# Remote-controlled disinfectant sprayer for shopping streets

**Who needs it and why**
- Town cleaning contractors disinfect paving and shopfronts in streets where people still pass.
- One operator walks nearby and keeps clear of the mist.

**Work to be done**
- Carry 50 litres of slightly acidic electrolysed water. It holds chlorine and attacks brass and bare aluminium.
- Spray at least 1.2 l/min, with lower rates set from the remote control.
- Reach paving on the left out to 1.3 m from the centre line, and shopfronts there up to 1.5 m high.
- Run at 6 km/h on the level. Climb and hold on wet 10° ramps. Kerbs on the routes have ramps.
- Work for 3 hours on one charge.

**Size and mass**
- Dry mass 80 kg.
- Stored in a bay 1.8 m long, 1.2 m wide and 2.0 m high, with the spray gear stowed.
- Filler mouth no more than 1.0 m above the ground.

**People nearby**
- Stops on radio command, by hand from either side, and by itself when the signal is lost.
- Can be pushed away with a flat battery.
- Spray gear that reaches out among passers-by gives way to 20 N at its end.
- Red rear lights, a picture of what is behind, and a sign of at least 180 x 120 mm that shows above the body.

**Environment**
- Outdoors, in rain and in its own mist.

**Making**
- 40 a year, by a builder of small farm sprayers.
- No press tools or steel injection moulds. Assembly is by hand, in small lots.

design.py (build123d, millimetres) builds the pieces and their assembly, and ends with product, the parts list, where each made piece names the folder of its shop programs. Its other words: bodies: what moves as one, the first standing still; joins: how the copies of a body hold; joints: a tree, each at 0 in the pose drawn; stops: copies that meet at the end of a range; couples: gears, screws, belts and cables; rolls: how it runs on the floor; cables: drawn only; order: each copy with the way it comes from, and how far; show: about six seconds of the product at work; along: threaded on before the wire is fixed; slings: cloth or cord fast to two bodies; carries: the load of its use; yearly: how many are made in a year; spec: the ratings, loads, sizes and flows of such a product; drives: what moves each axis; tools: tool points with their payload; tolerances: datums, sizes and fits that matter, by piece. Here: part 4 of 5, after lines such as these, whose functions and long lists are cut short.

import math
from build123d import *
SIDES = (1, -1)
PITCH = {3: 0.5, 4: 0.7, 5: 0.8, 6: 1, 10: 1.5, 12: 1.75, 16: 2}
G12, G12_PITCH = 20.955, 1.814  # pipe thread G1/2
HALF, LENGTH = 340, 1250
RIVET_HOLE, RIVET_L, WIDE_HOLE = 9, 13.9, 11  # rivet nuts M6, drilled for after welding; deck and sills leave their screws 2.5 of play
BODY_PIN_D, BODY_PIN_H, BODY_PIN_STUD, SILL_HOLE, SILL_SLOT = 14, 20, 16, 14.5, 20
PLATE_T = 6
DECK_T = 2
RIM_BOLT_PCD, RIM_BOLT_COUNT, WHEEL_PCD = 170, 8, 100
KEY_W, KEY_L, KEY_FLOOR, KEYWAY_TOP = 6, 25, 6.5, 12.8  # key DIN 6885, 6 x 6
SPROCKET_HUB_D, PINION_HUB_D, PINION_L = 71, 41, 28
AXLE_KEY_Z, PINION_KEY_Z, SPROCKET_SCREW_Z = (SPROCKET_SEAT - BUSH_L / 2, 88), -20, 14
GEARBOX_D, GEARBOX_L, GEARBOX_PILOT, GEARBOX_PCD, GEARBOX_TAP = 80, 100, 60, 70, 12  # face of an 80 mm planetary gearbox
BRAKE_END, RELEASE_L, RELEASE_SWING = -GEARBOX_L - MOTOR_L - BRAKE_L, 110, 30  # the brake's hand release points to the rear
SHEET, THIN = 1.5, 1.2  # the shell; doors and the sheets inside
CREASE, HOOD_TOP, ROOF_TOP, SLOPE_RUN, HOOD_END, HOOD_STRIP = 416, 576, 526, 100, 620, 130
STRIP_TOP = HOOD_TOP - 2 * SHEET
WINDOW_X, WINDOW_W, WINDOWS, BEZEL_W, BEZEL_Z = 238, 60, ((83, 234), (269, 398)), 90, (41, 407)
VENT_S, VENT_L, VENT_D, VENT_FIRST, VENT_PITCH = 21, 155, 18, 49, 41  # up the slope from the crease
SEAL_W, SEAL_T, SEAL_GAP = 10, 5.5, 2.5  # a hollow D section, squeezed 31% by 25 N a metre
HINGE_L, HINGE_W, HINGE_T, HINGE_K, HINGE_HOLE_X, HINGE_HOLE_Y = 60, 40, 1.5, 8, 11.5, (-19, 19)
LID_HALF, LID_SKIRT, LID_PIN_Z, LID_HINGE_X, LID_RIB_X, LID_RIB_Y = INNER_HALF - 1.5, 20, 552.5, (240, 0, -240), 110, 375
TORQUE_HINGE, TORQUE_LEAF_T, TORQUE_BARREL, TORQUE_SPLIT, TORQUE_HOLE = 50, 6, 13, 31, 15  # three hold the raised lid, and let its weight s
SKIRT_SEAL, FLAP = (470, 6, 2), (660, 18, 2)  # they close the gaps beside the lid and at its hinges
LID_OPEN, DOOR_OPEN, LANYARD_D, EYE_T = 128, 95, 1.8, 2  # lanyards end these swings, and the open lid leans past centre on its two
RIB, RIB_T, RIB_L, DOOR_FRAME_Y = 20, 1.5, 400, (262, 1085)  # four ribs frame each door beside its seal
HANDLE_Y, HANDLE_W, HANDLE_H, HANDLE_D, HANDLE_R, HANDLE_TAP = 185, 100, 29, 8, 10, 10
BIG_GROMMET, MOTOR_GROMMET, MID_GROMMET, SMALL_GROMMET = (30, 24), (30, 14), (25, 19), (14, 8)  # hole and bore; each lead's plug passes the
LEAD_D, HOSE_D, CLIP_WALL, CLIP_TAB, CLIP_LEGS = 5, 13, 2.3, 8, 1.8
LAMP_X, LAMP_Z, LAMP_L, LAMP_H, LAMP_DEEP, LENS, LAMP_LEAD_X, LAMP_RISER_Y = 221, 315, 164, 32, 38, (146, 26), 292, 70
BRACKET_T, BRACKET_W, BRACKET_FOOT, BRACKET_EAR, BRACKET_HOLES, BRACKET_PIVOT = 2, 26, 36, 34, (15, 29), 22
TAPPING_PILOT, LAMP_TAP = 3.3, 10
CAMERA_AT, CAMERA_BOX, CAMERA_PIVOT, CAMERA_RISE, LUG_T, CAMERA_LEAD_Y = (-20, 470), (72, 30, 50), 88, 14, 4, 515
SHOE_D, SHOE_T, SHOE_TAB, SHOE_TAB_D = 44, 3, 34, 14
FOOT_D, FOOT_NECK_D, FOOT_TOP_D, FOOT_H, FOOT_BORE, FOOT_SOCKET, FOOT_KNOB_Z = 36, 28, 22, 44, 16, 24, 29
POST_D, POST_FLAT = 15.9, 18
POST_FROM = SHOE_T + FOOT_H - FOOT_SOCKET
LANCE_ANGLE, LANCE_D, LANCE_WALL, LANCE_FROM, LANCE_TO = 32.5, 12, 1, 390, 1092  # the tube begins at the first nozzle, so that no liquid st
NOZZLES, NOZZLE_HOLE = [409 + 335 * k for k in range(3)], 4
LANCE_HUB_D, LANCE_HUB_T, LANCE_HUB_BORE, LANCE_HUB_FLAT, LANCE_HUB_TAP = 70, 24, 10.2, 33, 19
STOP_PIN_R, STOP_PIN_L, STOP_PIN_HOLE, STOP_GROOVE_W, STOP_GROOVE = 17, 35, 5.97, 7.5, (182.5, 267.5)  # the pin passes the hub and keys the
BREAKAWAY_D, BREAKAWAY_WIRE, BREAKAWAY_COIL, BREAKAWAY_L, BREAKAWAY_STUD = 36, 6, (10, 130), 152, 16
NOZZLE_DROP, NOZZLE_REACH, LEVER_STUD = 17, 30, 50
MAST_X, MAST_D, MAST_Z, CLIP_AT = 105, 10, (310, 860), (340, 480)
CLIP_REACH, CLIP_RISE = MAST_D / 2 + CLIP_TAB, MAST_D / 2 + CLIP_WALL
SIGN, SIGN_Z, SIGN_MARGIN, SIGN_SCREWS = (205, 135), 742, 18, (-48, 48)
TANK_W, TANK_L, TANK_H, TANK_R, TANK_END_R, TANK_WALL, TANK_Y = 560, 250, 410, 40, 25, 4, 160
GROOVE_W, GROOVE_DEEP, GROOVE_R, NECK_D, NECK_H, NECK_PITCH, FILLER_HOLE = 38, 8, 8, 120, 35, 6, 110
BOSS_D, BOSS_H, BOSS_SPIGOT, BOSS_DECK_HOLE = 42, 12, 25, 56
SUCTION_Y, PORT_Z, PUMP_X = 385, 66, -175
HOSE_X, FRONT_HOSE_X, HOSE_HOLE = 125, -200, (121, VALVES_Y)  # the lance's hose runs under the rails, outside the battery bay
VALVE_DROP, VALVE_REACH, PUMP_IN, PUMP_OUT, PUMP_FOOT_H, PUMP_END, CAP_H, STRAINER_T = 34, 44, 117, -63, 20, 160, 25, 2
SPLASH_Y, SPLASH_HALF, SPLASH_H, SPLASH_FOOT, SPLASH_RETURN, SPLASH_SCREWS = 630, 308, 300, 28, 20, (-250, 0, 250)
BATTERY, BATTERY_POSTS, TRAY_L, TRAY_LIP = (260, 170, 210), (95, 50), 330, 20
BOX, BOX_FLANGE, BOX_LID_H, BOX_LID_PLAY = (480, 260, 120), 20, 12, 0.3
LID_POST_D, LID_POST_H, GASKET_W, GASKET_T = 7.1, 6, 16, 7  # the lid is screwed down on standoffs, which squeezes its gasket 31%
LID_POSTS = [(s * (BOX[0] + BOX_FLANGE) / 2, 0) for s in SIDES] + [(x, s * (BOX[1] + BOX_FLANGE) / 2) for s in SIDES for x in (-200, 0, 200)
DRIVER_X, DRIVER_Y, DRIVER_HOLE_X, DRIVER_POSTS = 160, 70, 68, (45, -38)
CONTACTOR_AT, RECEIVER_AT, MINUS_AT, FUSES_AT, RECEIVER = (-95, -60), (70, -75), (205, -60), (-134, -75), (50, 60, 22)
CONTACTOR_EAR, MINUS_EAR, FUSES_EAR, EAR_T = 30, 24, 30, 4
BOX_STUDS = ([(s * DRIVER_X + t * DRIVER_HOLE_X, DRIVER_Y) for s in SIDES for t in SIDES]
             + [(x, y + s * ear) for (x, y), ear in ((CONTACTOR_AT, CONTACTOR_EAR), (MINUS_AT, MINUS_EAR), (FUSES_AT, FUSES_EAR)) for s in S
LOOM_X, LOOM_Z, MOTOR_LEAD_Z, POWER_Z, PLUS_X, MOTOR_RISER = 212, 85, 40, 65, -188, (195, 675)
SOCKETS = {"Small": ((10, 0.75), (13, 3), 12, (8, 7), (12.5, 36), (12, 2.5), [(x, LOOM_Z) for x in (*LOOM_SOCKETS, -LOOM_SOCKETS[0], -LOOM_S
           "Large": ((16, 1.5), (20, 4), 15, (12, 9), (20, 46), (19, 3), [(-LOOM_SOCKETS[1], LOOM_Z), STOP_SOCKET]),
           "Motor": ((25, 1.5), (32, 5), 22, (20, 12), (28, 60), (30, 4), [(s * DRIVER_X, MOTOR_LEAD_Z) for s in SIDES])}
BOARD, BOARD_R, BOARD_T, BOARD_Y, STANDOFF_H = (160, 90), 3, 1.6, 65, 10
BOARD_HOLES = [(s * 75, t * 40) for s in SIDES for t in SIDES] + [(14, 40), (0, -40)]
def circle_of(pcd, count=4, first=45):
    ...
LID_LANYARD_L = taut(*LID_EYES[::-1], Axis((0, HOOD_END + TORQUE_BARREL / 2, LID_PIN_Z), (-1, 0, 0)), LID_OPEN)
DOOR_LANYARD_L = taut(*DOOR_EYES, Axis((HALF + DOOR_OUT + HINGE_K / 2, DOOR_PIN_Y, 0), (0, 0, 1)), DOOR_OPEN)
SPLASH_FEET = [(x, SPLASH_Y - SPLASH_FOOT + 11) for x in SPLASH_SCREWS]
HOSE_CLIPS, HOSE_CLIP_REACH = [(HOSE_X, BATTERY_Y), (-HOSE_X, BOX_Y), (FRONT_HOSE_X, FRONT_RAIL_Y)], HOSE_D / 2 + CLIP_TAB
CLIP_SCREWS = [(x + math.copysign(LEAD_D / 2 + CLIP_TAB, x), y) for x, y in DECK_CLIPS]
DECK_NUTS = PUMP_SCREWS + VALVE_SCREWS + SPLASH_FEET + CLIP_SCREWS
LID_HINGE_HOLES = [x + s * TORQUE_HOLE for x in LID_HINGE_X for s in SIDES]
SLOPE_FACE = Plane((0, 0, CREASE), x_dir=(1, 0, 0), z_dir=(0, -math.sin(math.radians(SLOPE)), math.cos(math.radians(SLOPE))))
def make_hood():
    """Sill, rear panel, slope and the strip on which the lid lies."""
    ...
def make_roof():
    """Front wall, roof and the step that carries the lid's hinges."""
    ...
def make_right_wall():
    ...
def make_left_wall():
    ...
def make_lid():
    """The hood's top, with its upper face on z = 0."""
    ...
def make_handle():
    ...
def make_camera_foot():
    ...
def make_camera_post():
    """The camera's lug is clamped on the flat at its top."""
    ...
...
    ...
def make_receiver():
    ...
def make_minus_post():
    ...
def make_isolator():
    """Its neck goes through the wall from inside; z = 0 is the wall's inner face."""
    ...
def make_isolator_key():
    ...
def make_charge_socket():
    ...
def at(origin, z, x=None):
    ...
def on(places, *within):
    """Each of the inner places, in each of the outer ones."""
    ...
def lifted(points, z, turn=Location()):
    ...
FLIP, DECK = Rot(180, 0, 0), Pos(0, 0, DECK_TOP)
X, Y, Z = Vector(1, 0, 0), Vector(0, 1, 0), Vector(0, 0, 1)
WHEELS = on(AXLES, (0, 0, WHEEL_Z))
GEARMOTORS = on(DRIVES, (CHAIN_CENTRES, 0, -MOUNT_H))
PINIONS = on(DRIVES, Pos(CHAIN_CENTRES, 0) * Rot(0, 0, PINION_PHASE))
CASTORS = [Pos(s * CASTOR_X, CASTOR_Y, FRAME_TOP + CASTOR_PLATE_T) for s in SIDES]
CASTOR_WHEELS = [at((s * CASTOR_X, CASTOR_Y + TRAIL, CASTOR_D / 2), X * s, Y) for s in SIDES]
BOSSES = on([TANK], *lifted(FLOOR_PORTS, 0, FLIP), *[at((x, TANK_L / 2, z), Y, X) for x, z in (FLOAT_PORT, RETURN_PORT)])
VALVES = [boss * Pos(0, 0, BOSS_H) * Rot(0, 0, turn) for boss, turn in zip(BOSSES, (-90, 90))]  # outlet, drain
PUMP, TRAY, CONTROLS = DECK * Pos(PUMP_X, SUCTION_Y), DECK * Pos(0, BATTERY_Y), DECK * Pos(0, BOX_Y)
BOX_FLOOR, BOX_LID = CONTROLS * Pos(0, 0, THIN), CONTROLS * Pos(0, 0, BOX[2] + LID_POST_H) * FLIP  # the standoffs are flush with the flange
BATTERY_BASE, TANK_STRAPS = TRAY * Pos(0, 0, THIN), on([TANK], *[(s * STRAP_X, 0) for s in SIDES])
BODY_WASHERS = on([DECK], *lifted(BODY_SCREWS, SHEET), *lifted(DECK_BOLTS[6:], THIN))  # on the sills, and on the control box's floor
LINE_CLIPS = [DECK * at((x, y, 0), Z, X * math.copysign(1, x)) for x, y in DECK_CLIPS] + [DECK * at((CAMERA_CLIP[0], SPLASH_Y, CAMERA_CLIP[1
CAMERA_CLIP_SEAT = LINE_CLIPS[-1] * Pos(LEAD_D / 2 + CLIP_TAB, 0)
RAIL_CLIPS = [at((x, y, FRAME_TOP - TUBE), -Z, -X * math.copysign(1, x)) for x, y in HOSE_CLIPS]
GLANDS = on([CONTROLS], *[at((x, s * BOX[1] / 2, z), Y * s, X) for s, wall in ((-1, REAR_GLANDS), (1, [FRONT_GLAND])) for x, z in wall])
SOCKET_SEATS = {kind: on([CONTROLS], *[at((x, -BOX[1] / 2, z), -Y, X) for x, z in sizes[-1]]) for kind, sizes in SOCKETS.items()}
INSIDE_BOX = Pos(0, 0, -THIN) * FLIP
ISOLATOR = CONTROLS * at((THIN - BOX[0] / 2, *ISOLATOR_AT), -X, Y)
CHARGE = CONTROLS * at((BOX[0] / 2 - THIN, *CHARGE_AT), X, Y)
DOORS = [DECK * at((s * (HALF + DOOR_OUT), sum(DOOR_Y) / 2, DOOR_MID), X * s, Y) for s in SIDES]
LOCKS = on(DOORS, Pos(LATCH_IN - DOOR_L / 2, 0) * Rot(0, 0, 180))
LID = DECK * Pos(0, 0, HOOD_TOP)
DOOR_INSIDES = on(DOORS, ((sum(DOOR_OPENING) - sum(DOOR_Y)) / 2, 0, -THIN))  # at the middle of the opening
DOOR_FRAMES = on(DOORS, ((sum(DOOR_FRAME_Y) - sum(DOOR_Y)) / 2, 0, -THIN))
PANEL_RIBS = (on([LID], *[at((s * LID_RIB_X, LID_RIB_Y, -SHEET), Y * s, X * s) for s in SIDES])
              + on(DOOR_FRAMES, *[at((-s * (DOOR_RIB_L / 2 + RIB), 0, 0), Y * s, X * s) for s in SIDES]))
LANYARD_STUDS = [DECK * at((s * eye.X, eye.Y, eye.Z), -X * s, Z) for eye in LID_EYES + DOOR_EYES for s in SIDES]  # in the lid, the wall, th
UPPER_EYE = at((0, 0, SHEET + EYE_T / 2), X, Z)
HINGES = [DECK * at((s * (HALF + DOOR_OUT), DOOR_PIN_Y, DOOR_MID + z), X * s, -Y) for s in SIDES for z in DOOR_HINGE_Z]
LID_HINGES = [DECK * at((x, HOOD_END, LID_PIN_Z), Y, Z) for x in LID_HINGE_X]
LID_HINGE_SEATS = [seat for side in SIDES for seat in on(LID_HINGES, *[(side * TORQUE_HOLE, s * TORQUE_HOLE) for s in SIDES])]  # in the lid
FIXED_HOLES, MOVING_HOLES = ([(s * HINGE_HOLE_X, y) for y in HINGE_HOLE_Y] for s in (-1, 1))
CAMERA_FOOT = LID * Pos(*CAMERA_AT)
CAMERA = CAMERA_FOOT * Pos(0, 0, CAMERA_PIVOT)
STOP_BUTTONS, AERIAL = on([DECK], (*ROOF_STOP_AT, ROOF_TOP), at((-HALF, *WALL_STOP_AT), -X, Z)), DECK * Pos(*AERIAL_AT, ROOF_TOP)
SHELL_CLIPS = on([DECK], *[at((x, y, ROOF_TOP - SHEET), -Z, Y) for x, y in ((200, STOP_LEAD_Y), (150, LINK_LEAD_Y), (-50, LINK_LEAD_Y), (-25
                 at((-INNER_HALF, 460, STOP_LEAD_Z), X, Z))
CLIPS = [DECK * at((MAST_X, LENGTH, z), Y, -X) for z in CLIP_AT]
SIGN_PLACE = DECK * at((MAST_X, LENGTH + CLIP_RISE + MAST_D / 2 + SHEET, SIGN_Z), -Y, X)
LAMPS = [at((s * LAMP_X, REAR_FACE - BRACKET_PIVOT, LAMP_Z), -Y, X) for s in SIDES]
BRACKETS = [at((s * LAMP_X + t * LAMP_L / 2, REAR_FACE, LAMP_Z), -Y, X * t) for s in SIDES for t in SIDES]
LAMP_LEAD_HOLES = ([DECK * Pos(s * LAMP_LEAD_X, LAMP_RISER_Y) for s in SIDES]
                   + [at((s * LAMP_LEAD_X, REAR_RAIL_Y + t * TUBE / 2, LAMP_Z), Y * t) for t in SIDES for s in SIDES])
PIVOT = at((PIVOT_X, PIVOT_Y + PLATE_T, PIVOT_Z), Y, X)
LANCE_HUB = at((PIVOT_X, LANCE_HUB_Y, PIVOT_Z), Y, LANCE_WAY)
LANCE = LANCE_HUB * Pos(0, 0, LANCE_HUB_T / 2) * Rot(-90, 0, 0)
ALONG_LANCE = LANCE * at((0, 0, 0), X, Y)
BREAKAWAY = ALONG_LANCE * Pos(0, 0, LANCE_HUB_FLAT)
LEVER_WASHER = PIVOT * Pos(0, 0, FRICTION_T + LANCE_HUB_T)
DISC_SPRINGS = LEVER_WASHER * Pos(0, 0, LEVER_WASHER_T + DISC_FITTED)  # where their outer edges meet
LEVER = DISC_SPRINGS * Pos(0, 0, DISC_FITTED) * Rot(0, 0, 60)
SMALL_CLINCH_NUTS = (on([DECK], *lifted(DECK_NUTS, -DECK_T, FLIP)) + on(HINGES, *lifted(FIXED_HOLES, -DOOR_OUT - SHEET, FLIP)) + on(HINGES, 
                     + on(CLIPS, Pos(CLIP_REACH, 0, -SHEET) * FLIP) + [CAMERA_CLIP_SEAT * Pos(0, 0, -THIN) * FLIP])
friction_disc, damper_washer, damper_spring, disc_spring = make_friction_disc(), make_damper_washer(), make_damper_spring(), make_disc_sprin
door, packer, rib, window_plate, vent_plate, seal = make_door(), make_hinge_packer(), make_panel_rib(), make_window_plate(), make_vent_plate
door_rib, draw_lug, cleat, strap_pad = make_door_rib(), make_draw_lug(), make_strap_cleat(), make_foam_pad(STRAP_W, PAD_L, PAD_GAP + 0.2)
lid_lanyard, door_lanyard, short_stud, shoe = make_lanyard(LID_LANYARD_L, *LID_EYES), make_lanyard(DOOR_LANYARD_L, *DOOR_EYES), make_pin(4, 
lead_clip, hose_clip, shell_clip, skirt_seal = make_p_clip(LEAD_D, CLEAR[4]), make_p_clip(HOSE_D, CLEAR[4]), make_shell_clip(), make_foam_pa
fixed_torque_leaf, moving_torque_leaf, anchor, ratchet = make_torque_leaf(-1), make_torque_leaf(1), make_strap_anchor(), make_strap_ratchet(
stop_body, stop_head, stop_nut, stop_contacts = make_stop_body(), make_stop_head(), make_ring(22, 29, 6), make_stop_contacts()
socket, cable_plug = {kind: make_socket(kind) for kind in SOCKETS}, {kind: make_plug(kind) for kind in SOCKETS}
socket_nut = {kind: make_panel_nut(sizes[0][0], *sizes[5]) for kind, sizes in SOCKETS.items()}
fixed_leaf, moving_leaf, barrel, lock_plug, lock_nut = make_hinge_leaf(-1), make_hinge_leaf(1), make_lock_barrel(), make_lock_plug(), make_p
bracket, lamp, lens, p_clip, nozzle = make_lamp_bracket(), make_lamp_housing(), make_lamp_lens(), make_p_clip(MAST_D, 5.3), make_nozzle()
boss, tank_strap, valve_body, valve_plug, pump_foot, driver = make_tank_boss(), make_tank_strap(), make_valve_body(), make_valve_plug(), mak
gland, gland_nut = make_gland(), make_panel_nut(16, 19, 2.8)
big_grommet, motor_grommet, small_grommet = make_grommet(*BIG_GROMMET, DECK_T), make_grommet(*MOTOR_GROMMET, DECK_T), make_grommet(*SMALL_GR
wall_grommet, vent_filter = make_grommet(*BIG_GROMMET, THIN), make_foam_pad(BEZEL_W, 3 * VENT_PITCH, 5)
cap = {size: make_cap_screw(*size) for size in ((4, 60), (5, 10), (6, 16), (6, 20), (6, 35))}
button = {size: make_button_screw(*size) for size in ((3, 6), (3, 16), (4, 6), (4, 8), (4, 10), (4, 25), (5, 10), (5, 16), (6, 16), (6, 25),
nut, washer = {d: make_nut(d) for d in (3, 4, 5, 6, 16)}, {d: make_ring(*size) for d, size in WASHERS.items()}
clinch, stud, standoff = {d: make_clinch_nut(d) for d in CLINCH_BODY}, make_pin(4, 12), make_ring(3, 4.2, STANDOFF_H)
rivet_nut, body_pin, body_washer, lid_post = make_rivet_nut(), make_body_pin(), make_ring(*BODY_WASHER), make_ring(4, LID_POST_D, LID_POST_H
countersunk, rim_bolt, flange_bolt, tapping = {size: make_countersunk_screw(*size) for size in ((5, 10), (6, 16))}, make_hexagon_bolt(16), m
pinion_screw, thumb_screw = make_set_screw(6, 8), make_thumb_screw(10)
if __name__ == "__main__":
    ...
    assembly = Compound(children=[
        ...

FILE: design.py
        *[p * button[4, 8] for p in on([DECK], *lifted(SPLASH_FEET, THIN))],  # Wall screw
        DECK * Pos(0, SUCTION_Y) * big_grommet,  # Large grommet-1
        *[DECK * at((s * LOOM_X, SPLASH_Y, LOOM_Z), -Y) * wall_grommet for s in SIDES],  # Loom grommet
        *[DECK * Pos(s * MOTOR_RISER[0], MOTOR_RISER[1]) * motor_grommet for s in SIDES],  # Motor lead grommet
        DECK * Pos(*HOSE_HOLE) * make_grommet(*MID_GROMMET, DECK_T),  # Hose grommet-1
        *[p * small_grommet for p in LAMP_LEAD_HOLES],  # Lamp lead grommet
        *[p * lead_clip for p in LINE_CLIPS],  # Lead clip
        *[p * hose_clip for p in RAIL_CLIPS],  # Hose clip

        *[p * tapping for p in on(RAIL_CLIPS, (HOSE_CLIP_REACH, 0, CLIP_LEGS))],  # Hose clip screw
        *[p * button[4, 6] for p in on([DECK], *lifted(CLIP_SCREWS, CLIP_LEGS)) + on([CAMERA_CLIP_SEAT], (0, 0, CLIP_LEGS))],  # Line clip screw

        TRAY * make_battery_tray(),  # Battery tray-1
        BATTERY_BASE * make_battery(),  # Battery-1
        BATTERY_BASE * Pos(-BATTERY_POSTS[0], BATTERY_POSTS[1], BATTERY[2] + 6) * make_fuse(),  # Fuse-1
        BATTERY_BASE * Pos(*BATTERY_POSTS, BATTERY[2]) * make_terminal_boot(),  # Terminal boot-1
        BATTERY_BASE * Rot(0, 0, 90) * make_battery_strap(),  # Battery strap-1
        CONTROLS * make_control_box(),  # Control box-1
        BOX_LID * make_control_box_lid(),  # Control box lid-1
        BOX_LID * Pos(0, 0, THIN) * make_box_gasket(),  # Box gasket-1
        *[p * lid_post for p in on([CONTROLS], *lifted(LID_POSTS, BOX[2] - THIN))],  # Lid standoff
        *[p * button[4, 6] for p in on([CONTROLS], *lifted(LID_POSTS, BOX[2] + LID_POST_H))],  # Box screw
        *[p * stud for p in on([CONTROLS], *BOX_STUDS)],  # Stud
        *[p * nut[4] for p in on([BOX_FLOOR], *lifted(BOX_STUDS, EAR_T))],  # Stud nut
        *[p * standoff for p in on([CONTROLS * Pos(0, BOARD_Y)], *BOARD_HOLES)],  # Standoff
        CONTROLS * Pos(0, BOARD_Y, STANDOFF_H) * make_controller_board(),  # Controller board-1
        *[p * button[3, 6] for p in on([CONTROLS * Pos(0, BOARD_Y)], *lifted(BOARD_HOLES, STANDOFF_H + BOARD_T))],  # Board screw
        *[BOX_FLOOR * Pos(s * DRIVER_X, DRIVER_Y) * driver for s in SIDES],  # Motor driver
        BOX_FLOOR * Pos(*CONTACTOR_AT) * make_contactor(),  # Contactor-1
        BOX_FLOOR * Pos(*FUSES_AT) * make_fuse_block(),  # Fuse block-1
        BOX_FLOOR * Pos(*RECEIVER_AT) * make_receiver(),  # Receiver-1
        BOX_FLOOR * Pos(*MINUS_AT) * make_minus_post(),  # Minus post-1
        ISOLATOR * make_isolator(),  # Isolator-1
        ISOLATOR * Pos(0, 0, THIN) * make_panel_nut(22, 27, 3),  # Isolator nut-1
        ISOLATOR * make_isolator_key(),  # Isolator key-1
        CHARGE * make_charge_socket(),  # Charge socket-1
        CHARGE * Pos(0, 0, THIN) * make_panel_nut(20, 23, 2),  # Charge socket nut-1
        *[p * gland for p in GLANDS],  # Cable gland
        *[p * gland_nut for p in on(GLANDS, INSIDE_BOX)],  # Gland nut
        *[p * socket["Small"] for p in SOCKET_SEATS["Small"]],  # Small socket
        *[p * socket_nut["Small"] for p in on(SOCKET_SEATS["Small"], INSIDE_BOX)],  # Small socket nut
        *[p * cable_plug["Small"] for p in SOCKET_SEATS["Small"]],  # Small plug
        *[p * socket["Large"] for p in SOCKET_SEATS["Large"]],  # Large socket
        *[p * socket_nut["Large"] for p in on(SOCKET_SEATS["Large"], INSIDE_BOX)],  # Large socket nut
        *[p * cable_plug["Large"] for p in SOCKET_SEATS["Large"]],  # Large plug
        *[p * socket["Motor"] for p in SOCKET_SEATS["Motor"]],  # Motor socket
        *[p * socket_nut["Motor"] for p in on(SOCKET_SEATS["Motor"], INSIDE_BOX)],  # Motor socket nut
        *[p * cable_plug["Motor"] for p in SOCKET_SEATS["Motor"]],  # Motor plug

        DECK * make_hood(),  # Hood-1
        DECK * make_roof(),  # Roof-1
        DECK * make_right_wall(),  # Right wall-1
        DECK * make_left_wall(),  # Left wall-1
        *[p * button[6, 25] for p in on(BODY_WASHERS[:-2], (0, 0, BODY_WASHER[2]))],  # Body screw
        *[DECK * at((s * WINDOW_X, 0, BEZEL_Z[0]), -Y, X) * window_plate for s in SIDES],  # Window plate
        *[DECK * SLOPE_FACE.location * Pos(s * WINDOW_X, VENT_S) * vent_plate for s in SIDES],  # Vent plate
        *[DECK * SLOPE_FACE.location * Pos(s * WINDOW_X, VENT_S + VENT_FIRST + VENT_PITCH, -SHEET) * FLIP * vent_filter for s in SIDES],  # Vent filter
        *[p * door for p in DOORS],  # Door
        *[p * seal for p in DOOR_INSIDES],  # Door seal
        *[p * door_rib for p in on(DOOR_FRAMES, *[at((0, s * RIB_L / 2, 0), X * s, -Y * s) for s in SIDES])],  # Door rib
        *[p * rib for p in PANEL_RIBS],  # Panel rib
        *[p * barrel for p in LOCKS],  # Lock barrel
        *[p * lock_plug for p in LOCKS],  # Lock plug
        *[p * lock_nut for p in on(LOCKS, Pos(0, 0, -THIN) * FLIP)],  # Lock nut
        *[p * packer for p in on(HINGES, (-HINGE_HOLE_X, 0))],  # Hinge packer
        *[p * fixed_leaf for p in HINGES],  # Hinge fixed leaf
        *[p * moving_leaf for p in HINGES],  # Hinge moving leaf
        *[p * fixed_torque_leaf for p in LID_HINGES],  # Torque hinge fixed leaf
        *[p * moving_torque_leaf for p in LID_HINGES],  # Torque hinge moving leaf
        *[p * countersunk[5, 10] for p in on(LID_HINGE_SEATS, (0, 0, TORQUE_LEAF_T))],  # Lid hinge screw
        *[p * clinch[5] for p in on(LID_HINGE_SEATS, Pos(0, 0, -SHEET) * FLIP)],  # Clinch nut M5
        *[p * button[4, 10] for p in on(HINGES, *lifted(FIXED_HOLES, HINGE_T))],  # Packer screw
        *[p * button[4, 6] for p in on(HINGES, *lifted(MOVING_HOLES, HINGE_T))],  # Hinge screw
        *[p * short_stud for p in LANYARD_STUDS],  # Lanyard stud
        *[p * lid_lanyard for p in on(LANYARD_STUDS[:2], UPPER_EYE)],  # Lid lanyard
        *[p * door_lanyard for p in on(LANYARD_STUDS[4:6], UPPER_EYE)],  # Door lanyard
        *[p * nut[4] for p in on(LANYARD_STUDS, (0, 0, SHEET + EYE_T))],  # Lanyard nut
        DECK * Pos(0, HOOD_STRIP - SEAL_W, STRIP_TOP) * make_foam_pad(2 * LID_HALF - 10, SEAL_W, 2),  # Lid seal-1
        LID * make_lid(),  # Lid-1
        *[LID * at((s * LID_HALF, (HOOD_STRIP + HOOD_END) / 2, 1 + SKIRT_SEAL[1] / 2 - LID_SKIRT), X * s, Y) * skirt_seal for s in SIDES],  # Skirt seal
        DECK * at((0, HOOD_END - SHEET, LID_PIN_Z + 1), -Y, X) * make_hinge_flap(),  # Hinge flap-1
        LID * Pos(0, HANDLE_Y) * make_handle(),  # Handle-1
        *[LID * Pos(s * HANDLE_W / 2, HANDLE_Y, -SHEET) * FLIP * button[5, 10] for s in SIDES],  # Handle screw
        LID * Pos(CAMERA_AT[0], CAMERA_LEAD_Y) * make_grommet(*SMALL_GROMMET, SHEET),  # Camera lead grommet-1
        *[p * shoe for p in on([CAMERA_FOOT], (0, 0, 0), (0, 0, -SHEET - SHOE_T))],  # Camera shoe
        CAMERA_FOOT * Pos(0, 0, SHOE_T) * make_camera_foot(),  # Camera foot-1
        CAMERA_FOOT * Pos(0, 0, -SHEET - SHOE_T) * FLIP * button[6, 16],  # Camera foot screw-1
        CAMERA_FOOT * Pos(0, 0, POST_FROM) * make_camera_post(),  # Camera post-1
        *[p * thumb_screw for p in (CAMERA_FOOT * at((-POST_D / 2 - 10, 0, SHOE_T + FOOT_KNOB_Z), -X), CAMERA * at((-LUG_T, 0, 0), -X))],  # Thumb screw
        CAMERA * make_camera(),  # Camera-1
        CAMERA * make_camera_lens(),  # Camera lens-1
        *[p * stop_body for p in STOP_BUTTONS],  # Stop button body
        *[p * stop_head for p in STOP_BUTTONS],  # Stop button head
        *[p * stop_nut for p in on(STOP_BUTTONS, Pos(0, 0, -SHEET) * FLIP)],  # Stop button nut
        *[p * stop_contacts for p in STOP_BUTTONS],  # Stop button contacts
        *[p * shell_clip for p in SHELL_CLIPS],  # Shell clip
        AERIAL * make_aerial(),  # Aerial-1
        AERIAL * make_aerial_plug(),  # Aerial plug-1
        AERIAL * Pos(0, 0, -SHEET) * FLIP * make_panel_nut(6, 8, 2),  # Aerial nut-1
        DECK * Pos(MAST_X, LENGTH + CLIP_RISE, MAST_Z[0]) * make_mast(),  # Mast-1
        *[p * p_clip for p in CLIPS],  # P-clip
        *[p * button[4, 8] for p in on(CLIPS, (CLIP_REACH, 0, CLIP_LEGS + WASHERS[4][2]))],  # Clip screw
        SIGN_PLACE * make_sign(),  # Sign-1
        *[p * button[3, 16] for p in on([SIGN_PLACE], *[(0, z, SHEET + MAST_D) for z in SIGN_SCREWS])],  # Sign screw
        *[p * nut[3] for p in on([SIGN_PLACE], *[Pos(0, z) * FLIP for z in SIGN_SCREWS])],  # Sign nut
        *[p * lamp for p in LAMPS],  # Lamp housing
        *[p * lens for p in LAMPS],  # Lamp lens
        *[p * bracket for p in BRACKETS],  # Lamp bracket
        *[p * cap[5, 10] for p in on(BRACKETS, at((BRACKET_T, 0, BRACKET_PIVOT), X))],  # Lamp screw
        *[p * tapping for p in on(BRACKETS, *[(x, 0, BRACKET_T) for x in BRACKET_HOLES])],  # Bracket screw

        PIVOT * Pos(0, STOP_PIN_R, -PLATE_T) * make_pin(6, STOP_PIN_L),  # Stop pin-1
        LANCE_HUB * make_lance_hub(),  # Lance hub-1
        LEVER_WASHER * make_lever_washer(),  # Lever washer-1
        *[p * disc_spring for p in on([DISC_SPRINGS], FLIP, Location())],  # Disc spring
        LEVER * make_lever_stud(),  # Lever stud-1
        LEVER * make_lever(),  # Lever-1
        LANCE * make_lance(),  # Lance-1
        BREAKAWAY * make_breakaway_stud(),  # Breakaway stud-1
        BREAKAWAY * make_breakaway_spring(),  # Breakaway spring-1
        BREAKAWAY * make_breakaway_socket(),  # Breakaway socket-1
        BREAKAWAY * Pos(0, 0, BREAKAWAY_L) * make_panel_nut(12, 18, 6),  # Stem nut-1
        ALONG_LANCE * make_lance_stem(),  # Lance stem-1
        ALONG_LANCE * Pos(0, 0, LANCE_TO) * make_lance_plug(),  # Lance plug-1
        LANCE * Pos(NOZZLES[0], 0) * make_nozzle(feed=True),  # Feed nozzle-1
        *[LANCE * Pos(x, 0) * nozzle for x in NOZZLES[1:]],  # Nozzle
    ])


# The product

def xyz(v):
    return [round(c, 3) for c in Vector(v)]


def way(place, local=Z):
    """A direction of a placed piece."""
    return (place * Pos(local)).position - place.position


def nos(name, *numbers):
    return [f"{name}-{n}" for n in numbers]


def lot(name, count, k=0, skip=0):
    """The k-th lot of so many copies."""
    return nos(name, *range(skip + k * count + 1, skip + (k + 1) * count + 1))


def thread(male, d, pitch, start, end):
    return {"male": male, "d": d, "pitch": pitch, "from": xyz(start), "to": xyz(end)}


def axial(male, d, pitch, start, end):
    return [thread(male, d, pitch, Z * start, Z * end)]


def made(material, finish, *names):
    return {name: {"folder": name.lower().replace(" ", "_"), "material": material, "finish": finish} for name in names}


def bought(name, material, finish, grams, threads=None, **more):
    return {"bought": name, "material": material, "finish": finish, "grams": grams, **({"threads": threads} if threads else {}), **more}


STEEL, C45, SHEET_ALU, BAR_ALU, STAINLESS = "structural steel S355", "steel C45", "aluminium 5052-H32", "aluminium 6061-T6", "stainless steel 304"
PROFILE_ALU, HARD_ALU, WET_STEEL, SHAFT_STEEL = "aluminium 6063-T6", "aluminium 7075-T6", "stainless steel 316", "alloy steel 42CrMo4"
GEARMOTOR = ("brushless gear motor 24 V 500 W 3000 rpm, planetary gearbox 25:1 with taper roller output bearings for 2.5 kN radial, Hall sensors, "
             "2 N m spring brake with latching hand release and release monitor, IP65")
BEARING, TAPER_SPROCKET = "ball bearing 6204-2RS, 20 x 47 x 14, rubber seals on both sides", "taper-lock sprocket 08B-1, 21 teeth, with clamping bush 1610, bore 20, keyway 6"
RATCHET_STRAP = "ratchet strap 25 x 1100, polyester, 4 kN, with stainless ratchet and two bolt-on anchors"
REAR_TYRE, CASTOR_WHEEL = "pneumatic tyre 4.00-8 with inner tube, 400 x 100, 230 kg", "trolley wheel with air tyre 3.00-4 and two bearings 6204, 150 kg"
HINGE, CAM_LOCK = "butt hinge 60 x 40 x 1.5, stainless, 2 screws a leaf", "cam lock 19 x 16, cranked cam 35, quarter turn, keyed alike"
LID_HINGE, SPRING_JOINT = "torque hinge 50 x 50, left, 1.5 N m, for M5", "close-wound coil spring 36 x 120, wire 6, with M12 stud and socket, stainless, gives way at 5.5 N m"
CONNECTORS = {"Small": ("M8 A, 3 pins, 60 V, 3 A", 6.2, 1, 5.9), "Large": ("M12 A, 4 pins, 250 V, 4 A", 20.8, 2.8, 22.8),
              "Motor": ("M20 hybrid, keyed, 3 pins 60 A and 7 pins 3 A, 60 V", 32, 3, 38)}  # grams of socket, nut and plug
DIAPHRAGM_PUMP = "diaphragm pump 24 V 40 W, 3.8 l/min, pressure switch 0.4 MPa, inlet strainer, FKM valves"
ANGLE_VALVE, CLAMPING_LEVER = "angle plug valve G1/2, quarter turn, polypropylene, union for 12 mm hose", "adjustable clamping lever M10 x 50, lever 78 mm, zinc"
LAMP, ACTION_CAMERA = "LED tail lamp 24 V 6 W, red, IP67", "action camera 12 V 4 W with video sender, in its waterproof case"
STOP_BUTTON, WHIP = "latching mushroom stop switch for a 22.3 mm hole, 2 NC contacts 10 A", "whip aerial 429 MHz, M6 foot"
BATTERY_SWITCH, CHARGE_SOCKET = "battery isolator switch 48 V 100 A, 300 A peak, 22 mm neck", "charging inlet M20 x 1, keyed, 3 poles, 48 V 10 A"
GROMMETS = {"Large grommet": (*BIG_GROMMET, DECK_T), "Loom grommet": (*BIG_GROMMET, THIN), "Motor lead grommet": (*MOTOR_GROMMET, DECK_T), "Hose grommet": (*MID_GROMMET, DECK_T),
            "Lamp lead grommet": (*SMALL_GROMMET, DECK_T), "Camera lead grommet": (*SMALL_GROMMET, SHEET)}
# Machine screws without a lock nut are set in threadlocker, the G1/2 threads in PTFE tape, and the control box's two bolts in sealant; none of it is drawn
STANDARD = {
    "ISO4762 M6x16": ("Housing screw",), "ISO4762 M6x20": ("Mount screw",), "ISO4762 M6x35": ("Draw screw",), "ISO4762 M4x60": ("Guard screw",), "ISO4762 M5x10": ("Lamp screw",),
    "ISO7380 M3x6": ("Board screw",), "ISO7380 M3x16": ("Sign screw",), "ISO7380 M4x6": ("Hinge screw", "Line clip screw", "Box screw"), "ISO7380 M4x8": ("Wall screw", "Clip screw"),
    "ISO7380 M4x10": ("Valve screw", "Packer screw"), "ISO7380 M4x25": ("Pump screw",), "ISO7380 M5x10": ("Handle screw",), "ISO7380 M5x16": ("Stay screw", "Mudguard screw"),
    "ISO7380 M6x16": ("Camera foot screw", "Gearbox screw"), "ISO7380 M6x25": ("Body screw", "Deck bolt", "Strap bolt"), "ISO7380 M10x20": ("Castor screw",),
    "ISO10642 M5x10": ("Lid hinge screw",), "ISO10642 M6x16": ("End screw",), "ISO4017 M6x16": ("Rim bolt",), "ISO4026 M6x8": ("Sprocket screw",),
    "TAPPING 4.2x9.5": ("Bracket screw", "Hose clip screw"), "ISO10511 M3": ("Sign nut",), "ISO10511 M4": ("Stud nut", "Lanyard nut"), "ISO7040 M5": ("Stay nut", "Mudguard nut"),
    "ISO7040 M6": ("Rim nut",), "ISO7040 M16": ("Axle nut",), "ISO4032 M10": ("Pivot nut",), "ISO4035 M12": ("Stem nut",), "ISO7089 M4": ("Washer M4",), "ISO7089 M5": ("Mudguard washer",),
    "ISO7089 M6": ("Mount washer",), "ISO7089 M16": ("Axle washer",), "ISO2338 6x35": ("Stop pin",), "CLINCH M4": ("Clinch nut M4",), "CLINCH M5": ("Clinch nut M5",), "STUD M4x12": ("Stud",),
    "STANDOFF M3x10": ("Standoff",), "STANDOFF M4x6": ("Lid standoff",), "GLAND M16": ("Cable gland",), "STUD M4x10": ("Lanyard stud",)}
A4 = {"material": WET_STEEL, "finish": "stainless steel"}  # the mist holds chlorine

PIECES = {
    **made(STEEL, "light grey paint", "Side rail", "Cross rail", "Rear rail", "Front rail", "Lance post", "Drop plate", "Draw lug", "Castor plate", "Pivot plate", "Fork crown", "Fork leg"),
    **made(STEEL, "black paint", "Mudguard stay", "Stay plate", "Lamp bracket", "Handle"),
    **made(SHAFT_STEEL, "zinc steel", "Stub axle", "Kingpin"), **made(C45, "zinc steel", "Castor pin"), **made(HARD_ALU, "black anodised", "Wheel hub"),
    **made(STAINLESS, "stainless steel", "Long spacer", "Short spacer", "End cap", "Battery strap", "Damper washer", "Damper spring", "Lever washer"),
    **made(WET_STEEL, "white paint", "Lance", "Lance stem", "Lance plug"),
    **made(SHEET_ALU, "white paint", "Hood", "Roof", "Right wall", "Left wall", "Lid", "Door", "Hinge packer", "Sign"),
    **made(SHEET_ALU, "#2f7fd0 paint", "Window plate", "Vent plate"),
    **made(SHEET_ALU, "black anodised", "Deck", "Rim half", "Splash wall", "Battery tray", "Control box", "Control box lid", "Camera shoe"),
    **made(BAR_ALU, "black anodised", "Bearing housing", "Motor mount", "Camera foot", "Camera post", "Lance hub"),
    **made(BAR_ALU, "black anodised", "Outer spacer"), **made(PROFILE_ALU, "black anodised", "Panel rib", "Door rib", "Strap cleat"), **made(HARD_ALU, "white paint", "Mast"),
    **made("HDPE", "#4a1810 plastic", "Tank", "Tank boss"), **made("ABS", "black plastic", "Mudguard"), **made("ASA", "black plastic", "Chain guard"),
    **made("phenolic laminate", "brown plastic", "Friction disc"), **made("FR4", "green plastic", "Controller board"),
    **{name: {"bought": size, **(A4 if size.startswith("ISO") and name != "Pivot nut" else {})} for size, names in STANDARD.items() for name in names},
    **{name: bought(f"split open grommet, hole {hole}, bore {bore}, for {panel} mm sheet", "rubber EPDM", "black rubber", hole / 10, flexible=True) for name, (hole, bore, panel) in GROMMETS.items()},
    "Tube plug": bought("tube end plug or cap, plug for tube 30 x 30 x 1-2.5", "polyethylene", "black plastic", 4.9),
    "Rivet nut": bought("blind rivet nut M6, reduced head, sheet 0.5-3, steel", "steel", "zinc steel", 3.4, axial(False, 6, 1, 6.5 - RIVET_L, -RIVET_L)),
    "Body pin": bought("tapered locating pin 14 x 20 with stud M6 x 16 and hexagon socket, stainless", STAINLESS, "stainless steel", 19, axial(True, 6, 1, 0, -BODY_PIN_STUD)),
    "Body washer": bought("thick washer DIN 7349 M6, 17 x 3, stainless", WET_STEEL, "stainless steel", 4.6),
    "Bearing outer ring": bought(BEARING, "bearing steel", "steel", 72), "Bearing inner ring": bought(BEARING, "bearing steel", "steel", 35),
    "Axle seal": bought("rotary shaft seal 28 x 40 x 7, type AS, nbr", "rubber NBR", "black rubber", 10),
    "Kingpin seal": bought("rotary shaft seal 30 x 47 x 6, type AS, nbr", "rubber NBR", "black rubber", 15.8),
    "Circlip": bought("bore circlip DIN 472 47 x 1.75, groove 49.5 x 1.85", "spring steel", "blackened steel", 6.5, flexible=True),
    "Shaft circlip": bought("shaft circlip DIN 471 20 x 1.2, groove 19 x 1.3", "spring steel", "blackened steel", 1.3, flexible=True),
    "Key": bought("parallel key DIN6885 A 6 x 6 x 25, steel C45", C45, "steel", 6.7),
    "Wheel bolt": bought("hex flange bolt M10 x 20, class 8.8, zinc plated, DIN 6921", "steel", "zinc steel", 27.6, axial(True, 10, 1.5, -3, -20)),
    "Wheel sprocket": bought(TAPER_SPROCKET, C45, "steel", 370), "Taper bush": bought(TAPER_SPROCKET, "cast iron", "steel", 380),
    "Pinion": bought("sprocket 08B-1, 14 teeth, bore 20, keyway 6", C45, "steel", 270, [thread(False, 6, 1, *[(x, 0, SPROCKET_SCREW_Z) for x in (PINION_HUB_D / 2, KEYWAY_TOP)])]),
    "Chain": bought("drive chain 08B-1, loop of 60 links with a connecting link", "steel", "grey steel", 534),
    "Gearbox": bought(GEARMOTOR, "steel", "black paint", 2100, [thread(False, 6, 1, (x, y, 0), (x, y, -GEARBOX_TAP)) for x, y in circle_of(GEARBOX_PCD)]),
    "Gearbox shaft": bought(GEARMOTOR, "steel", "steel", 220), "Motor": bought(GEARMOTOR, "aluminium", "black paint", 2600), "Brake": bought(GEARMOTOR, "steel", "black paint", 650),
    "Brake lever": bought(GEARMOTOR, "PA6-GF30", "red plastic", 25),
    "Rear tyre": bought(REAR_TYRE, "rubber", "black rubber", 1700), "Rear tube": bought(REAR_TYRE, "butyl rubber", "black rubber", 330, flexible=True),
    "Castor rim": bought(CASTOR_WHEEL, "mild steel", "grey paint", 814), "Castor bearings": bought(CASTOR_WHEEL, "bearing steel", "steel", 242),
    "Castor tyre": bought(CASTOR_WHEEL, "rubber", "black rubber", 900), "Castor tube": bought(CASTOR_WHEEL, "butyl rubber", "black rubber", 180, flexible=True),
    "Filler neck": bought("spin-weld filler neck, thread 120 x 6", "HDPE", "black plastic", 110, axial(True, NECK_D, NECK_PITCH, NECK_H, NECK_H - CAP_H)),
    "Fill strainer": bought("fill strainer basket for a 120 mm neck", "PP", "white plastic", 50),
    "Tank cap": bought("vented tank cap, thread 120 x 6", "PP", "black plastic", 95, axial(False, NECK_D, NECK_PITCH, -CAP_H, -STRAINER_T)),
    "Valve body": bought(ANGLE_VALVE, "PP", "black plastic", 30, axial(True, G12, G12_PITCH, 0, -BOSS_H)), "Valve plug": bought(ANGLE_VALVE, "PP", "red plastic", 10),
    "Float switch": bought("side-mounted float switch G1/2, polypropylene, 24 V 0.5 A", "PP", "white plastic", 25, axial(True, G12, G12_PITCH, 0, -BOSS_H - TANK_WALL)),
    "Pump motor": bought(DIAPHRAGM_PUMP, "steel", "black paint", 1050), "Pump head": bought(DIAPHRAGM_PUMP, "PP", "black plastic", 220),
    "Pump strainer": bought(DIAPHRAGM_PUMP, "PC", "clear", 35), "Pump foot": bought(DIAPHRAGM_PUMP, "rubber", "black rubber", 6),
    "Solenoid valve": bought("solenoid valve 2/2, 24 V 6 W, closed at rest, polypropylene and FKM, 0.8 MPa", "PP", "black plastic", 160),
    "Regulator": bought("bypass pressure regulator and relief valve with gauge, set to 0.3 MPa, 10 l/min, polypropylene and FKM, three hose unions", "PP", "black plastic", 190),
    "Return union": bought("hose union G1/2 for 8 mm hose, polypropylene", "PP", "black plastic", 12, axial(True, G12, G12_PITCH, 0, -BOSS_H)),
    "Tank strap": bought(RATCHET_STRAP, "polyester webbing", "black rubber", 40, flexible=True),
    "Strap anchor": bought(RATCHET_STRAP, STAINLESS, "stainless steel", 39), "Strap ratchet": bought(RATCHET_STRAP, STAINLESS, "stainless steel", 190),
    "Breakaway spring": bought(SPRING_JOINT, "stainless spring steel 301", "stainless steel", 420),
    "Breakaway stud": bought(SPRING_JOINT, STAINLESS, "stainless steel", 82, axial(True, 12, PITCH[12], 0, -BREAKAWAY_STUD)),
    "Breakaway socket": bought(SPRING_JOINT, STAINLESS, "stainless steel", 80, axial(False, 12, PITCH[12], BREAKAWAY_L, BREAKAWAY_L - BREAKAWAY_STUD - 3)),
    "Feed nozzle": bought("clamp-on anti-drip nozzle 0.5 l/min at 0.3 MPa for 12 mm pipe, with hose union", "PP", "#86b83a plastic", 24),
    "Nozzle": bought("clamp-on anti-drip nozzle 0.5 l/min at 0.3 MPa for 12 mm pipe", "PP", "#86b83a plastic", 20),
    "Battery": bought("LiFePO4 battery 25.6 V 40 Ah, 100 A, 200 A for 10 s, with protection board and thermistor", "ABS", "black plastic", 9500,
                      [thread(True, 8, 1.25, *[(-BATTERY_POSTS[0], BATTERY_POSTS[1], BATTERY[2] + z) for z in (6, 18)])]),
    "Fuse": bought("battery terminal fuse 58 V 125 A, in its insulating cover", "PBT-GF30", "red plastic", 45, axial(False, 8, 1.25, 0, 16)),
    "Terminal boot": bought("insulating boot for a battery terminal M8 and a lead of 16 mm2", "rubber EPDM", "black rubber", 7, flexible=True),
    "Fuse block": bought("covered holder with two blade fuses 32 V 15 A", "PA6", "black plastic", 45),
    "Motor driver": bought("brushless motor driver 24 V 40 A, 60 A peak, Hall input, enable input, overvoltage cut-out", "aluminium", "black paint", 480),
    "Contactor": bought("main contactor 48 V 100 A, 300 A peak, coil 24 V 4 W", "PA6", "black plastic", 190),
    "Receiver": bought("radio receiver 429 MHz 5 V, 6 channels, fail-safe, with a two-pole stop relay 5 A", "ABS", "black plastic", 50),
    "Minus post": bought("insulated terminal post M8, 150 A", "PA6", "black plastic", 45),
    "Isolator": bought(BATTERY_SWITCH, "PA6", "black plastic", 95, axial(True, 22, 1.5, 0, 14)), "Isolator key": bought(BATTERY_SWITCH, "PA6", "red plastic", 8),
    "Isolator nut": bought("thin panel nut M22x1.5, hexagon 27, 3 thick, brass", "brass", "nickel", 7, axial(False, 22, 1.5, 0, 3)),
    "Charge socket": bought(CHARGE_SOCKET, "zinc", "nickel", 19.6, axial(True, 20, 1, 0, 13)),
    "Charge socket nut": bought("thin panel nut M20x1, hexagon 23, 2 thick, brass", "brass", "nickel", 2.4, axial(False, 20, 1, 0, 2)),
    "Gland nut": bought("thin panel nut M16x1.5, hexagon 19, 2.8 thick, brass", "brass", "nickel", 2.7, axial(False, 16, 1.5, 0, 2.8)),
    "Shell clip": bought("self-adhesive nylon clip for a 5 mm cable", "PA6", "black plastic", 1),
    "Aerial plug": bought("coaxial plug for the aerial's M6 foot, crimped on its lead", "brass", "nickel", 4, axial(False, 6, 0.75, -5, -10)),
    "Lead clip": bought("nylon clip for a 5 mm cable, one screw M4", "PA6", "black plastic", 1),
    "Hose clip": bought("nylon clip for a 13 mm hose, one screw M4", "PA6", "black plastic", 2),
    **{name: bought(f"lanyard of braided UHMWPE cord 1.8 x {length:.0f}, two eyes for M4, 1 kN", "cord", "black rubber", 5)
       for name, length in (("Lid lanyard", LID_LANYARD_L), ("Door lanyard", DOOR_LANYARD_L))},
    "Strap pad": bought("self-adhesive soft EPDM foam pad 30 x 40 x 10", "foam", "black rubber", 1.5),
    "Door seal": bought("self-adhesive soft hollow D seal 10 x 5.5, EPDM sponge, 25 N a metre, joined to a frame", "foam", "black rubber", 35),
    "Skirt seal": bought("self-adhesive EPDM foam strip 6 x 2, with a slip skin", "foam", "black rubber", 1),
    "Hinge flap": bought("self-adhesive EPDM lip seal 18 x 2", "rubber EPDM", "black rubber", 28, flexible=True),
    "Lid seal": bought("self-adhesive EPDM foam strip 10 x 2", "foam", "black rubber", 2),
    "Box gasket": bought("self-adhesive EPDM foam seal 16 x 7, joined to a frame and punched", "foam", "black rubber", 24),
    "Vent filter": bought("self-adhesive filter foam 90 x 123 x 5", "foam", "black rubber", 2),
    "Lock barrel": bought(CAM_LOCK, "zinc", "chrome", 17.6, axial(True, 19, 1, 0, -16)), "Lock plug": bought(CAM_LOCK, "zinc", "chrome", 25),
    "Lock nut": bought("thin panel nut M19x1, hexagon 22, 3 thick, brass", "brass", "nickel", 3.2, axial(False, 19, 1, 0, 3)),
    "Hinge fixed leaf": bought(HINGE, STAINLESS, "stainless steel", 26), "Hinge moving leaf": bought(HINGE, STAINLESS, "stainless steel", 20),
    "Torque hinge fixed leaf": bought(LID_HINGE, "zinc", "white paint", 71), "Torque hinge moving leaf": bought(LID_HINGE, "zinc", "white paint", 49),
    "Thumb screw": bought("knurled thumb screw M5 x 10, with collar, head 20 x 11.5", "steel", "blackened steel", 15.4, axial(True, 5, 0.8, 0, -10)),
    "Camera": bought(ACTION_CAMERA, "PC", "dark grey plastic", 150), "Camera lens": bought(ACTION_CAMERA, "glass", "black glass", 3),
    "Stop button body": bought(STOP_BUTTON, "PA6", "yellow plastic", 14, axial(True, 22, 1.5, -13, -0.5)), "Stop button head": bought(STOP_BUTTON, "PA6", "red plastic", 14),
    "Stop button nut": bought(STOP_BUTTON, "PA6", "grey plastic", 4, axial(False, 22, 1.5, 0, 6)), "Stop button contacts": bought(STOP_BUTTON, "PA6", "grey plastic", 28),
    "Aerial": bought(WHIP, STAINLESS, "stainless steel", 35, axial(True, 6, 0.75, 0, -10)),
    "Aerial nut": bought("thin panel nut M6x0.75, hexagon 8, 2 thick, brass", "brass", "nickel", 0.5, axial(False, 6, 0.75, 0, 2)),
    "P-clip": bought("pipe clip for 10 mm, one screw, steel band with liner", "steel", "zinc steel", 6.5),
    "Lamp housing": bought(LAMP, "aluminium", "black paint", 210, [thread(False, 5, 0.8, X * s * LAMP_L / 2, X * s * (LAMP_L / 2 - LAMP_TAP)) for s in SIDES]),

    "Lamp lens": bought(LAMP, "PC", "#f29a9a plastic", 25),
    "Disc spring": bought("disc spring DIN 2093 B, 20 x 10.2 x 0.8, 748 N, stainless", "stainless spring steel 301", "stainless steel", 1.5, flexible=True),
    "Lever stud": bought(CLAMPING_LEVER, "mild steel", "blackened steel", 54, axial(True, 10, 1.5, 0, -LEVER_STUD)), "Lever": bought(CLAMPING_LEVER, "zinc", "black paint", 101),
}
for kind, ((d, pitch), (_, face), tail, (mate, deep), _, (_, nut_t), _) in SOCKETS.items():
    rating, *grams = CONNECTORS[kind]
    panel = f"circular connector {rating}, panel socket with its nut, IP67"
    PIECES |= {f"{kind} socket": bought(panel, "brass", "nickel", grams[0], axial(True, d, pitch, 0, -tail) + axial(False, mate, 1, face, face - deep)),
               f"{kind} socket nut": bought(panel, "brass", "nickel", grams[1], axial(False, d, pitch, 0, nut_t)),
               f"{kind} plug": bought(f"circular cable plug {rating}, straight, with screw ring, IP67", "PA6", "black plastic", grams[2], axial(True, mate, 1, face, face - deep + 1))}

HANDS = list(enumerate(zip(SIDES, ("right", "left"))))
DECK_CLINCH, DOOR_CLINCH, MAST_CLINCH = len(DECK_NUTS), len(DECK_NUTS) + 8, len(DECK_NUTS) + 16  # where the M4 clinch nuts of the walls, the doors and the mast begin
SPLASH_CLINCH, LID_HINGE_SCREWS = nos("Clinch nut M4", len(SMALL_CLINCH_NUTS)), len(LID_HINGE_HOLES)


def each(k, *names):
    return [f"{name}-{k + 1}" for name in names]


def spindle(k):
    """What turns with the shaft of bearing unit k."""
    return lot("Bearing inner ring", 2, k) + each(k, "Long spacer", "End cap", "End screw", "Axle washer", "Axle nut")


def door_parts(k):
    return (each(k, "Door", "Door seal", "Lock barrel", "Lock nut") + lot("Door rib", 2, k) + lot("Panel rib", 2, k + 1) + lot("Hinge moving leaf", 2, k)
            + lot("Hinge screw", 4, k) + lot("Clinch nut M4", 4, k, DOOR_CLINCH) + each(k + 6, "Lanyard stud", "Lanyard nut"))


# The tank's cap screws off, the isolator's key turns, the stop button's head latches in and the camera's post pans in its foot; all four stand still here
BODIES = {"frame": ["Deck-1"]}
JOINTS = []
for k, (s, hand) in HANDS:
    BODIES |= {
        f"{hand} wheel": (spindle(k) + each(k, "Stub axle", "Short spacer", "Wheel sprocket", "Taper bush", "Wheel hub", "Rear tyre", "Rear tube")
                          + lot("Key", 2, k) + lot("Rim half", 2, k) + lot("Rim bolt", RIM_BOLT_COUNT, k) + lot("Rim nut", RIM_BOLT_COUNT, k) + lot("Wheel bolt", 4, k)),
        f"{hand} pinion": each(k, "Gearbox shaft", "Pinion", "Sprocket screw") + each(k + 4, "Key") + each(k + 6, "Short spacer"),
        f"{hand} brake release": each(k, "Brake lever"),
        f"{hand} castor": (spindle(k + 2) + each(k, "Kingpin", "Shaft circlip", "Damper washer", "Damper spring", "Fork crown", "Castor pin", "Castor bearings")
                           + lot("Fork leg", 2, k) + lot("Castor screw", 2, k) + lot("Short spacer", 2, k + 1)),
        f"{hand} castor wheel": each(k, "Castor rim", "Castor tyre", "Castor tube"),
        f"{hand} door": door_parts(k), f"{hand} latch": each(k, "Lock plug")}
    JOINTS += [
        {"name": f"{hand} wheel", "type": "hinge", "on": "frame", "moves": f"{hand} wheel", "at": xyz(WHEELS[k].position), "axis": [-1, 0, 0]},
        {"name": f"{hand} pinion", "type": "hinge", "on": "frame", "moves": f"{hand} pinion", "at": xyz(PINIONS[k].position), "axis": [-1, 0, 0]},
        {"name": f"{hand} brake release", "type": "hinge", "on": "frame", "moves": f"{hand} brake release", "at": xyz((GEARMOTORS[k] * Pos(0, 0, BRAKE_END)).position), "axis": [s, 0, 0],
         "range": [0, RELEASE_SWING], "holds_by": each(k, "Brake", "Brake lever")},
        {"name": f"{hand} castor", "type": "hinge", "on": "frame", "moves": f"{hand} castor", "at": xyz(CASTORS[k].position), "axis": [0, 0, 1],
         "holds_by": each(k + 1, "Friction disc") + each(k, "Damper washer")},
        {"name": f"{hand} castor wheel", "type": "hinge", "on": f"{hand} castor", "moves": f"{hand} castor wheel", "at": xyz(CASTOR_WHEELS[k].position), "axis": [-1, 0, 0]},
        {"name": f"{hand} door", "type": "hinge", "on": "frame", "moves": f"{hand} door", "at": xyz((HINGES[2 * k] * Pos(0, 0, HINGE_K / 2)).position), "axis": [0, 0, s],
         "range": [0, DOOR_OPEN], "holds_by": "hand", "after": {f"{hand} latch": 90}},
        {"name": f"{hand} latch", "type": "hinge", "on": f"{hand} door", "moves": f"{hand} latch", "at": xyz(LOCKS[k].position), "axis": [s, 0, 0], "range": [0, 90],
         "holds_by": each(k, "Lock barrel", "Lock plug")}]
BODIES |= {
    "lance hub": each(0, "Lance hub", "Breakaway stud", "Breakaway spring"),
    "lance": each(0, "Breakaway socket", "Lance stem", "Stem nut", "Lance", "Lance plug", "Feed nozzle") + lot("Nozzle", 2),
    "lid": (each(0, "Lid", "Hinge flap", "Handle", "Camera lead grommet", "Camera foot", "Camera foot screw", "Camera post") + lot("Camera shoe", 2) + lot("Handle screw", 2)
            + lot("Thumb screw", 2) + lot("Panel rib", 2) + lot("Skirt seal", 2) + lot("Lanyard stud", 2) + lot("Lanyard nut", 2) + lot("Torque hinge moving leaf", len(LID_HINGES))
            + lot("Lid hinge screw", LID_HINGE_SCREWS) + lot("Clinch nut M5", LID_HINGE_SCREWS)),
    "camera": ["Camera-1", "Camera lens-1"], "outlet valve": ["Valve plug-1"], "drain valve": ["Valve plug-2"]}
JOINTS += [
    {"name": "lance", "type": "hinge", "on": "frame", "moves": "lance hub", "at": xyz(LANCE_HUB.position), "axis": [0, 1, 0], "range": [-LANCE_ANGLE, 90 - LANCE_ANGLE],
     "holds_by": ["Friction disc-1", "Lance hub-1"]},
    {"name": "breakaway", "type": "hinge", "on": "lance hub", "moves": "lance", "at": xyz((LANCE * Pos(LANCE_HUB_FLAT + sum(BREAKAWAY_COIL) / 2, 0)).position), "axis": xyz(way(LANCE)),
     "range": [-90, 90], "flexes": "Breakaway spring-1"},
    # The torque hinges brake the lid's fall; only past centre, on its lanyards, is it safe against a push
    {"name": "lid", "type": "hinge", "on": "frame", "moves": "lid", "at": xyz((LID_HINGES[0] * Pos(0, 0, TORQUE_BARREL / 2)).position), "axis": [-1, 0, 0], "range": [0, LID_OPEN],
     "holds_by": each(0, "Torque hinge fixed leaf", "Torque hinge moving leaf")},
    {"name": "camera tilt", "type": "hinge", "on": "lid", "moves": "camera", "at": xyz(CAMERA.position), "axis": [1, 0, 0], "range": [-45, 45], "holds_by": ["Thumb screw-2", "Camera-1"]},
    *[{"name": name, "type": "hinge", "on": "frame", "moves": name, "at": xyz(VALVES[k].position), "axis": [0, 0, s], "range": [0, 90], "holds_by": each(k, "Valve body", "Valve plug")}
      for k, (s, name) in enumerate(((-1, "outlet valve"), (1, "drain valve")))]]
STOPS = [{"joint": "lance", "at": end, "between": ["Lance hub-1", "Stop pin-1"]} for end in (-LANCE_ANGLE, 90 - LANCE_ANGLE)]
STOPS += [{"joint": "camera tilt", "at": end, "between": ["Camera-1", "Camera post-1"]} for end in (-45, 45)]
STOPS += [{"joint": f"{hand} brake release", "at": end, "between": each(k, "Brake lever", "Brake")} for k, (s, hand) in HANDS for end in (0, RELEASE_SWING)]


def joined(how, base, *lots):
    return [[copy, base, how] for names in lots for copy in names]


WALLS = ("Right wall-1", "Left wall-1")
# "glue" is a structural adhesive under ribs, blue plates and friction discs, and their own tape under seals, clips and receiver; the isolator's key is a bayonet
JOINS = (joined("weld", "Front rail-1", ["Lance post-1"], lot("Castor plate", 2)) + joined("weld", "Pivot plate-1", ["Lance post-1", "Pivot nut-1"])
         + joined("weld", "Rear rail-1", lot("Drop plate", 2)) + joined("weld", "Tank-1", lot("Tank boss", len(BOSSES)), ["Filler neck-1"])
         + joined("weld", "Lance-1", ["Lance stem-1", "Lance plug-1"]) + joined("press", "Breakaway spring-1", ["Breakaway stud-1", "Breakaway socket-1"])
         + joined("press", "Front rail-1", lot("Tube plug", 2)) + joined("press", "Lance post-1", lot("Tube plug", 2, 1)) + joined("press", "Pivot plate-1", ["Stop pin-1"])
         + joined("press", "Rear rail-1", lot("Rivet nut", 4, 2)) + [join for n in range(3) for join in joined("press", f"Cross rail-{n + 2}", lot("Rivet nut", 2, n, 12))]
         + joined("press", "Deck-1", lot("Clinch nut M4", DECK_CLINCH)) + joined("press", "Splash wall-1", SPLASH_CLINCH) + joined("press", "Battery-1", ["Terminal boot-1"])
         + joined("press", "Roof-1", lot("Clinch nut M5", LID_HINGE_SCREWS, 1), lot("Clinch nut M4", 2, 0, MAST_CLINCH))
         + joined("press", "Lid-1", lot("Clinch nut M5", LID_HINGE_SCREWS), lot("Lanyard stud", 2))
         + joined("press", "Control box-1", lot("Lid standoff", len(LID_POSTS)), lot("Stud", len(BOX_STUDS)), lot("Standoff", len(BOARD_HOLES)))
         + joined("glue", "Hood-1", lot("Window plate", 2), lot("Vent plate", 2), ["Lid seal-1"]) + joined("glue", "Lid-1", lot("Panel rib", 2), lot("Skirt seal", 2), ["Hinge flap-1"])
         + joined("glue", "Battery strap-1", lot("Strap pad", 2)) + joined("glue", "Pivot plate-1", ["Friction disc-1"]) + joined("glue", "Control box-1", ["Receiver-1"])
         + joined("glue", "Roof-1", lot("Shell clip", 4)) + joined("glue", "Left wall-1", ["Shell clip-5"])
         + joined("clamp", "Lance-1", ["Feed nozzle-1"], lot("Nozzle", 2)) + joined("clamp", "Mast-1", lot("P-clip", 2))
         + joined("glue", "Control box lid-1", ["Box gasket-1"]) + joined("glue", "Hood-1", lot("Vent filter", 2))
         + joined("snap", "Deck-1", ["Large grommet-1", "Hose grommet-1"], lot("Motor lead grommet", 2), lot("Lamp lead grommet", 2))
         + joined("snap", "Splash wall-1", lot("Loom grommet", 2)) + joined("snap", "Lid-1", ["Camera lead grommet-1"])
         + joined("snap", "Rear rail-1", lot("Lamp lead grommet", 4, 0, 2)) + joined("press", "Isolator-1", ["Isolator key-1"]))
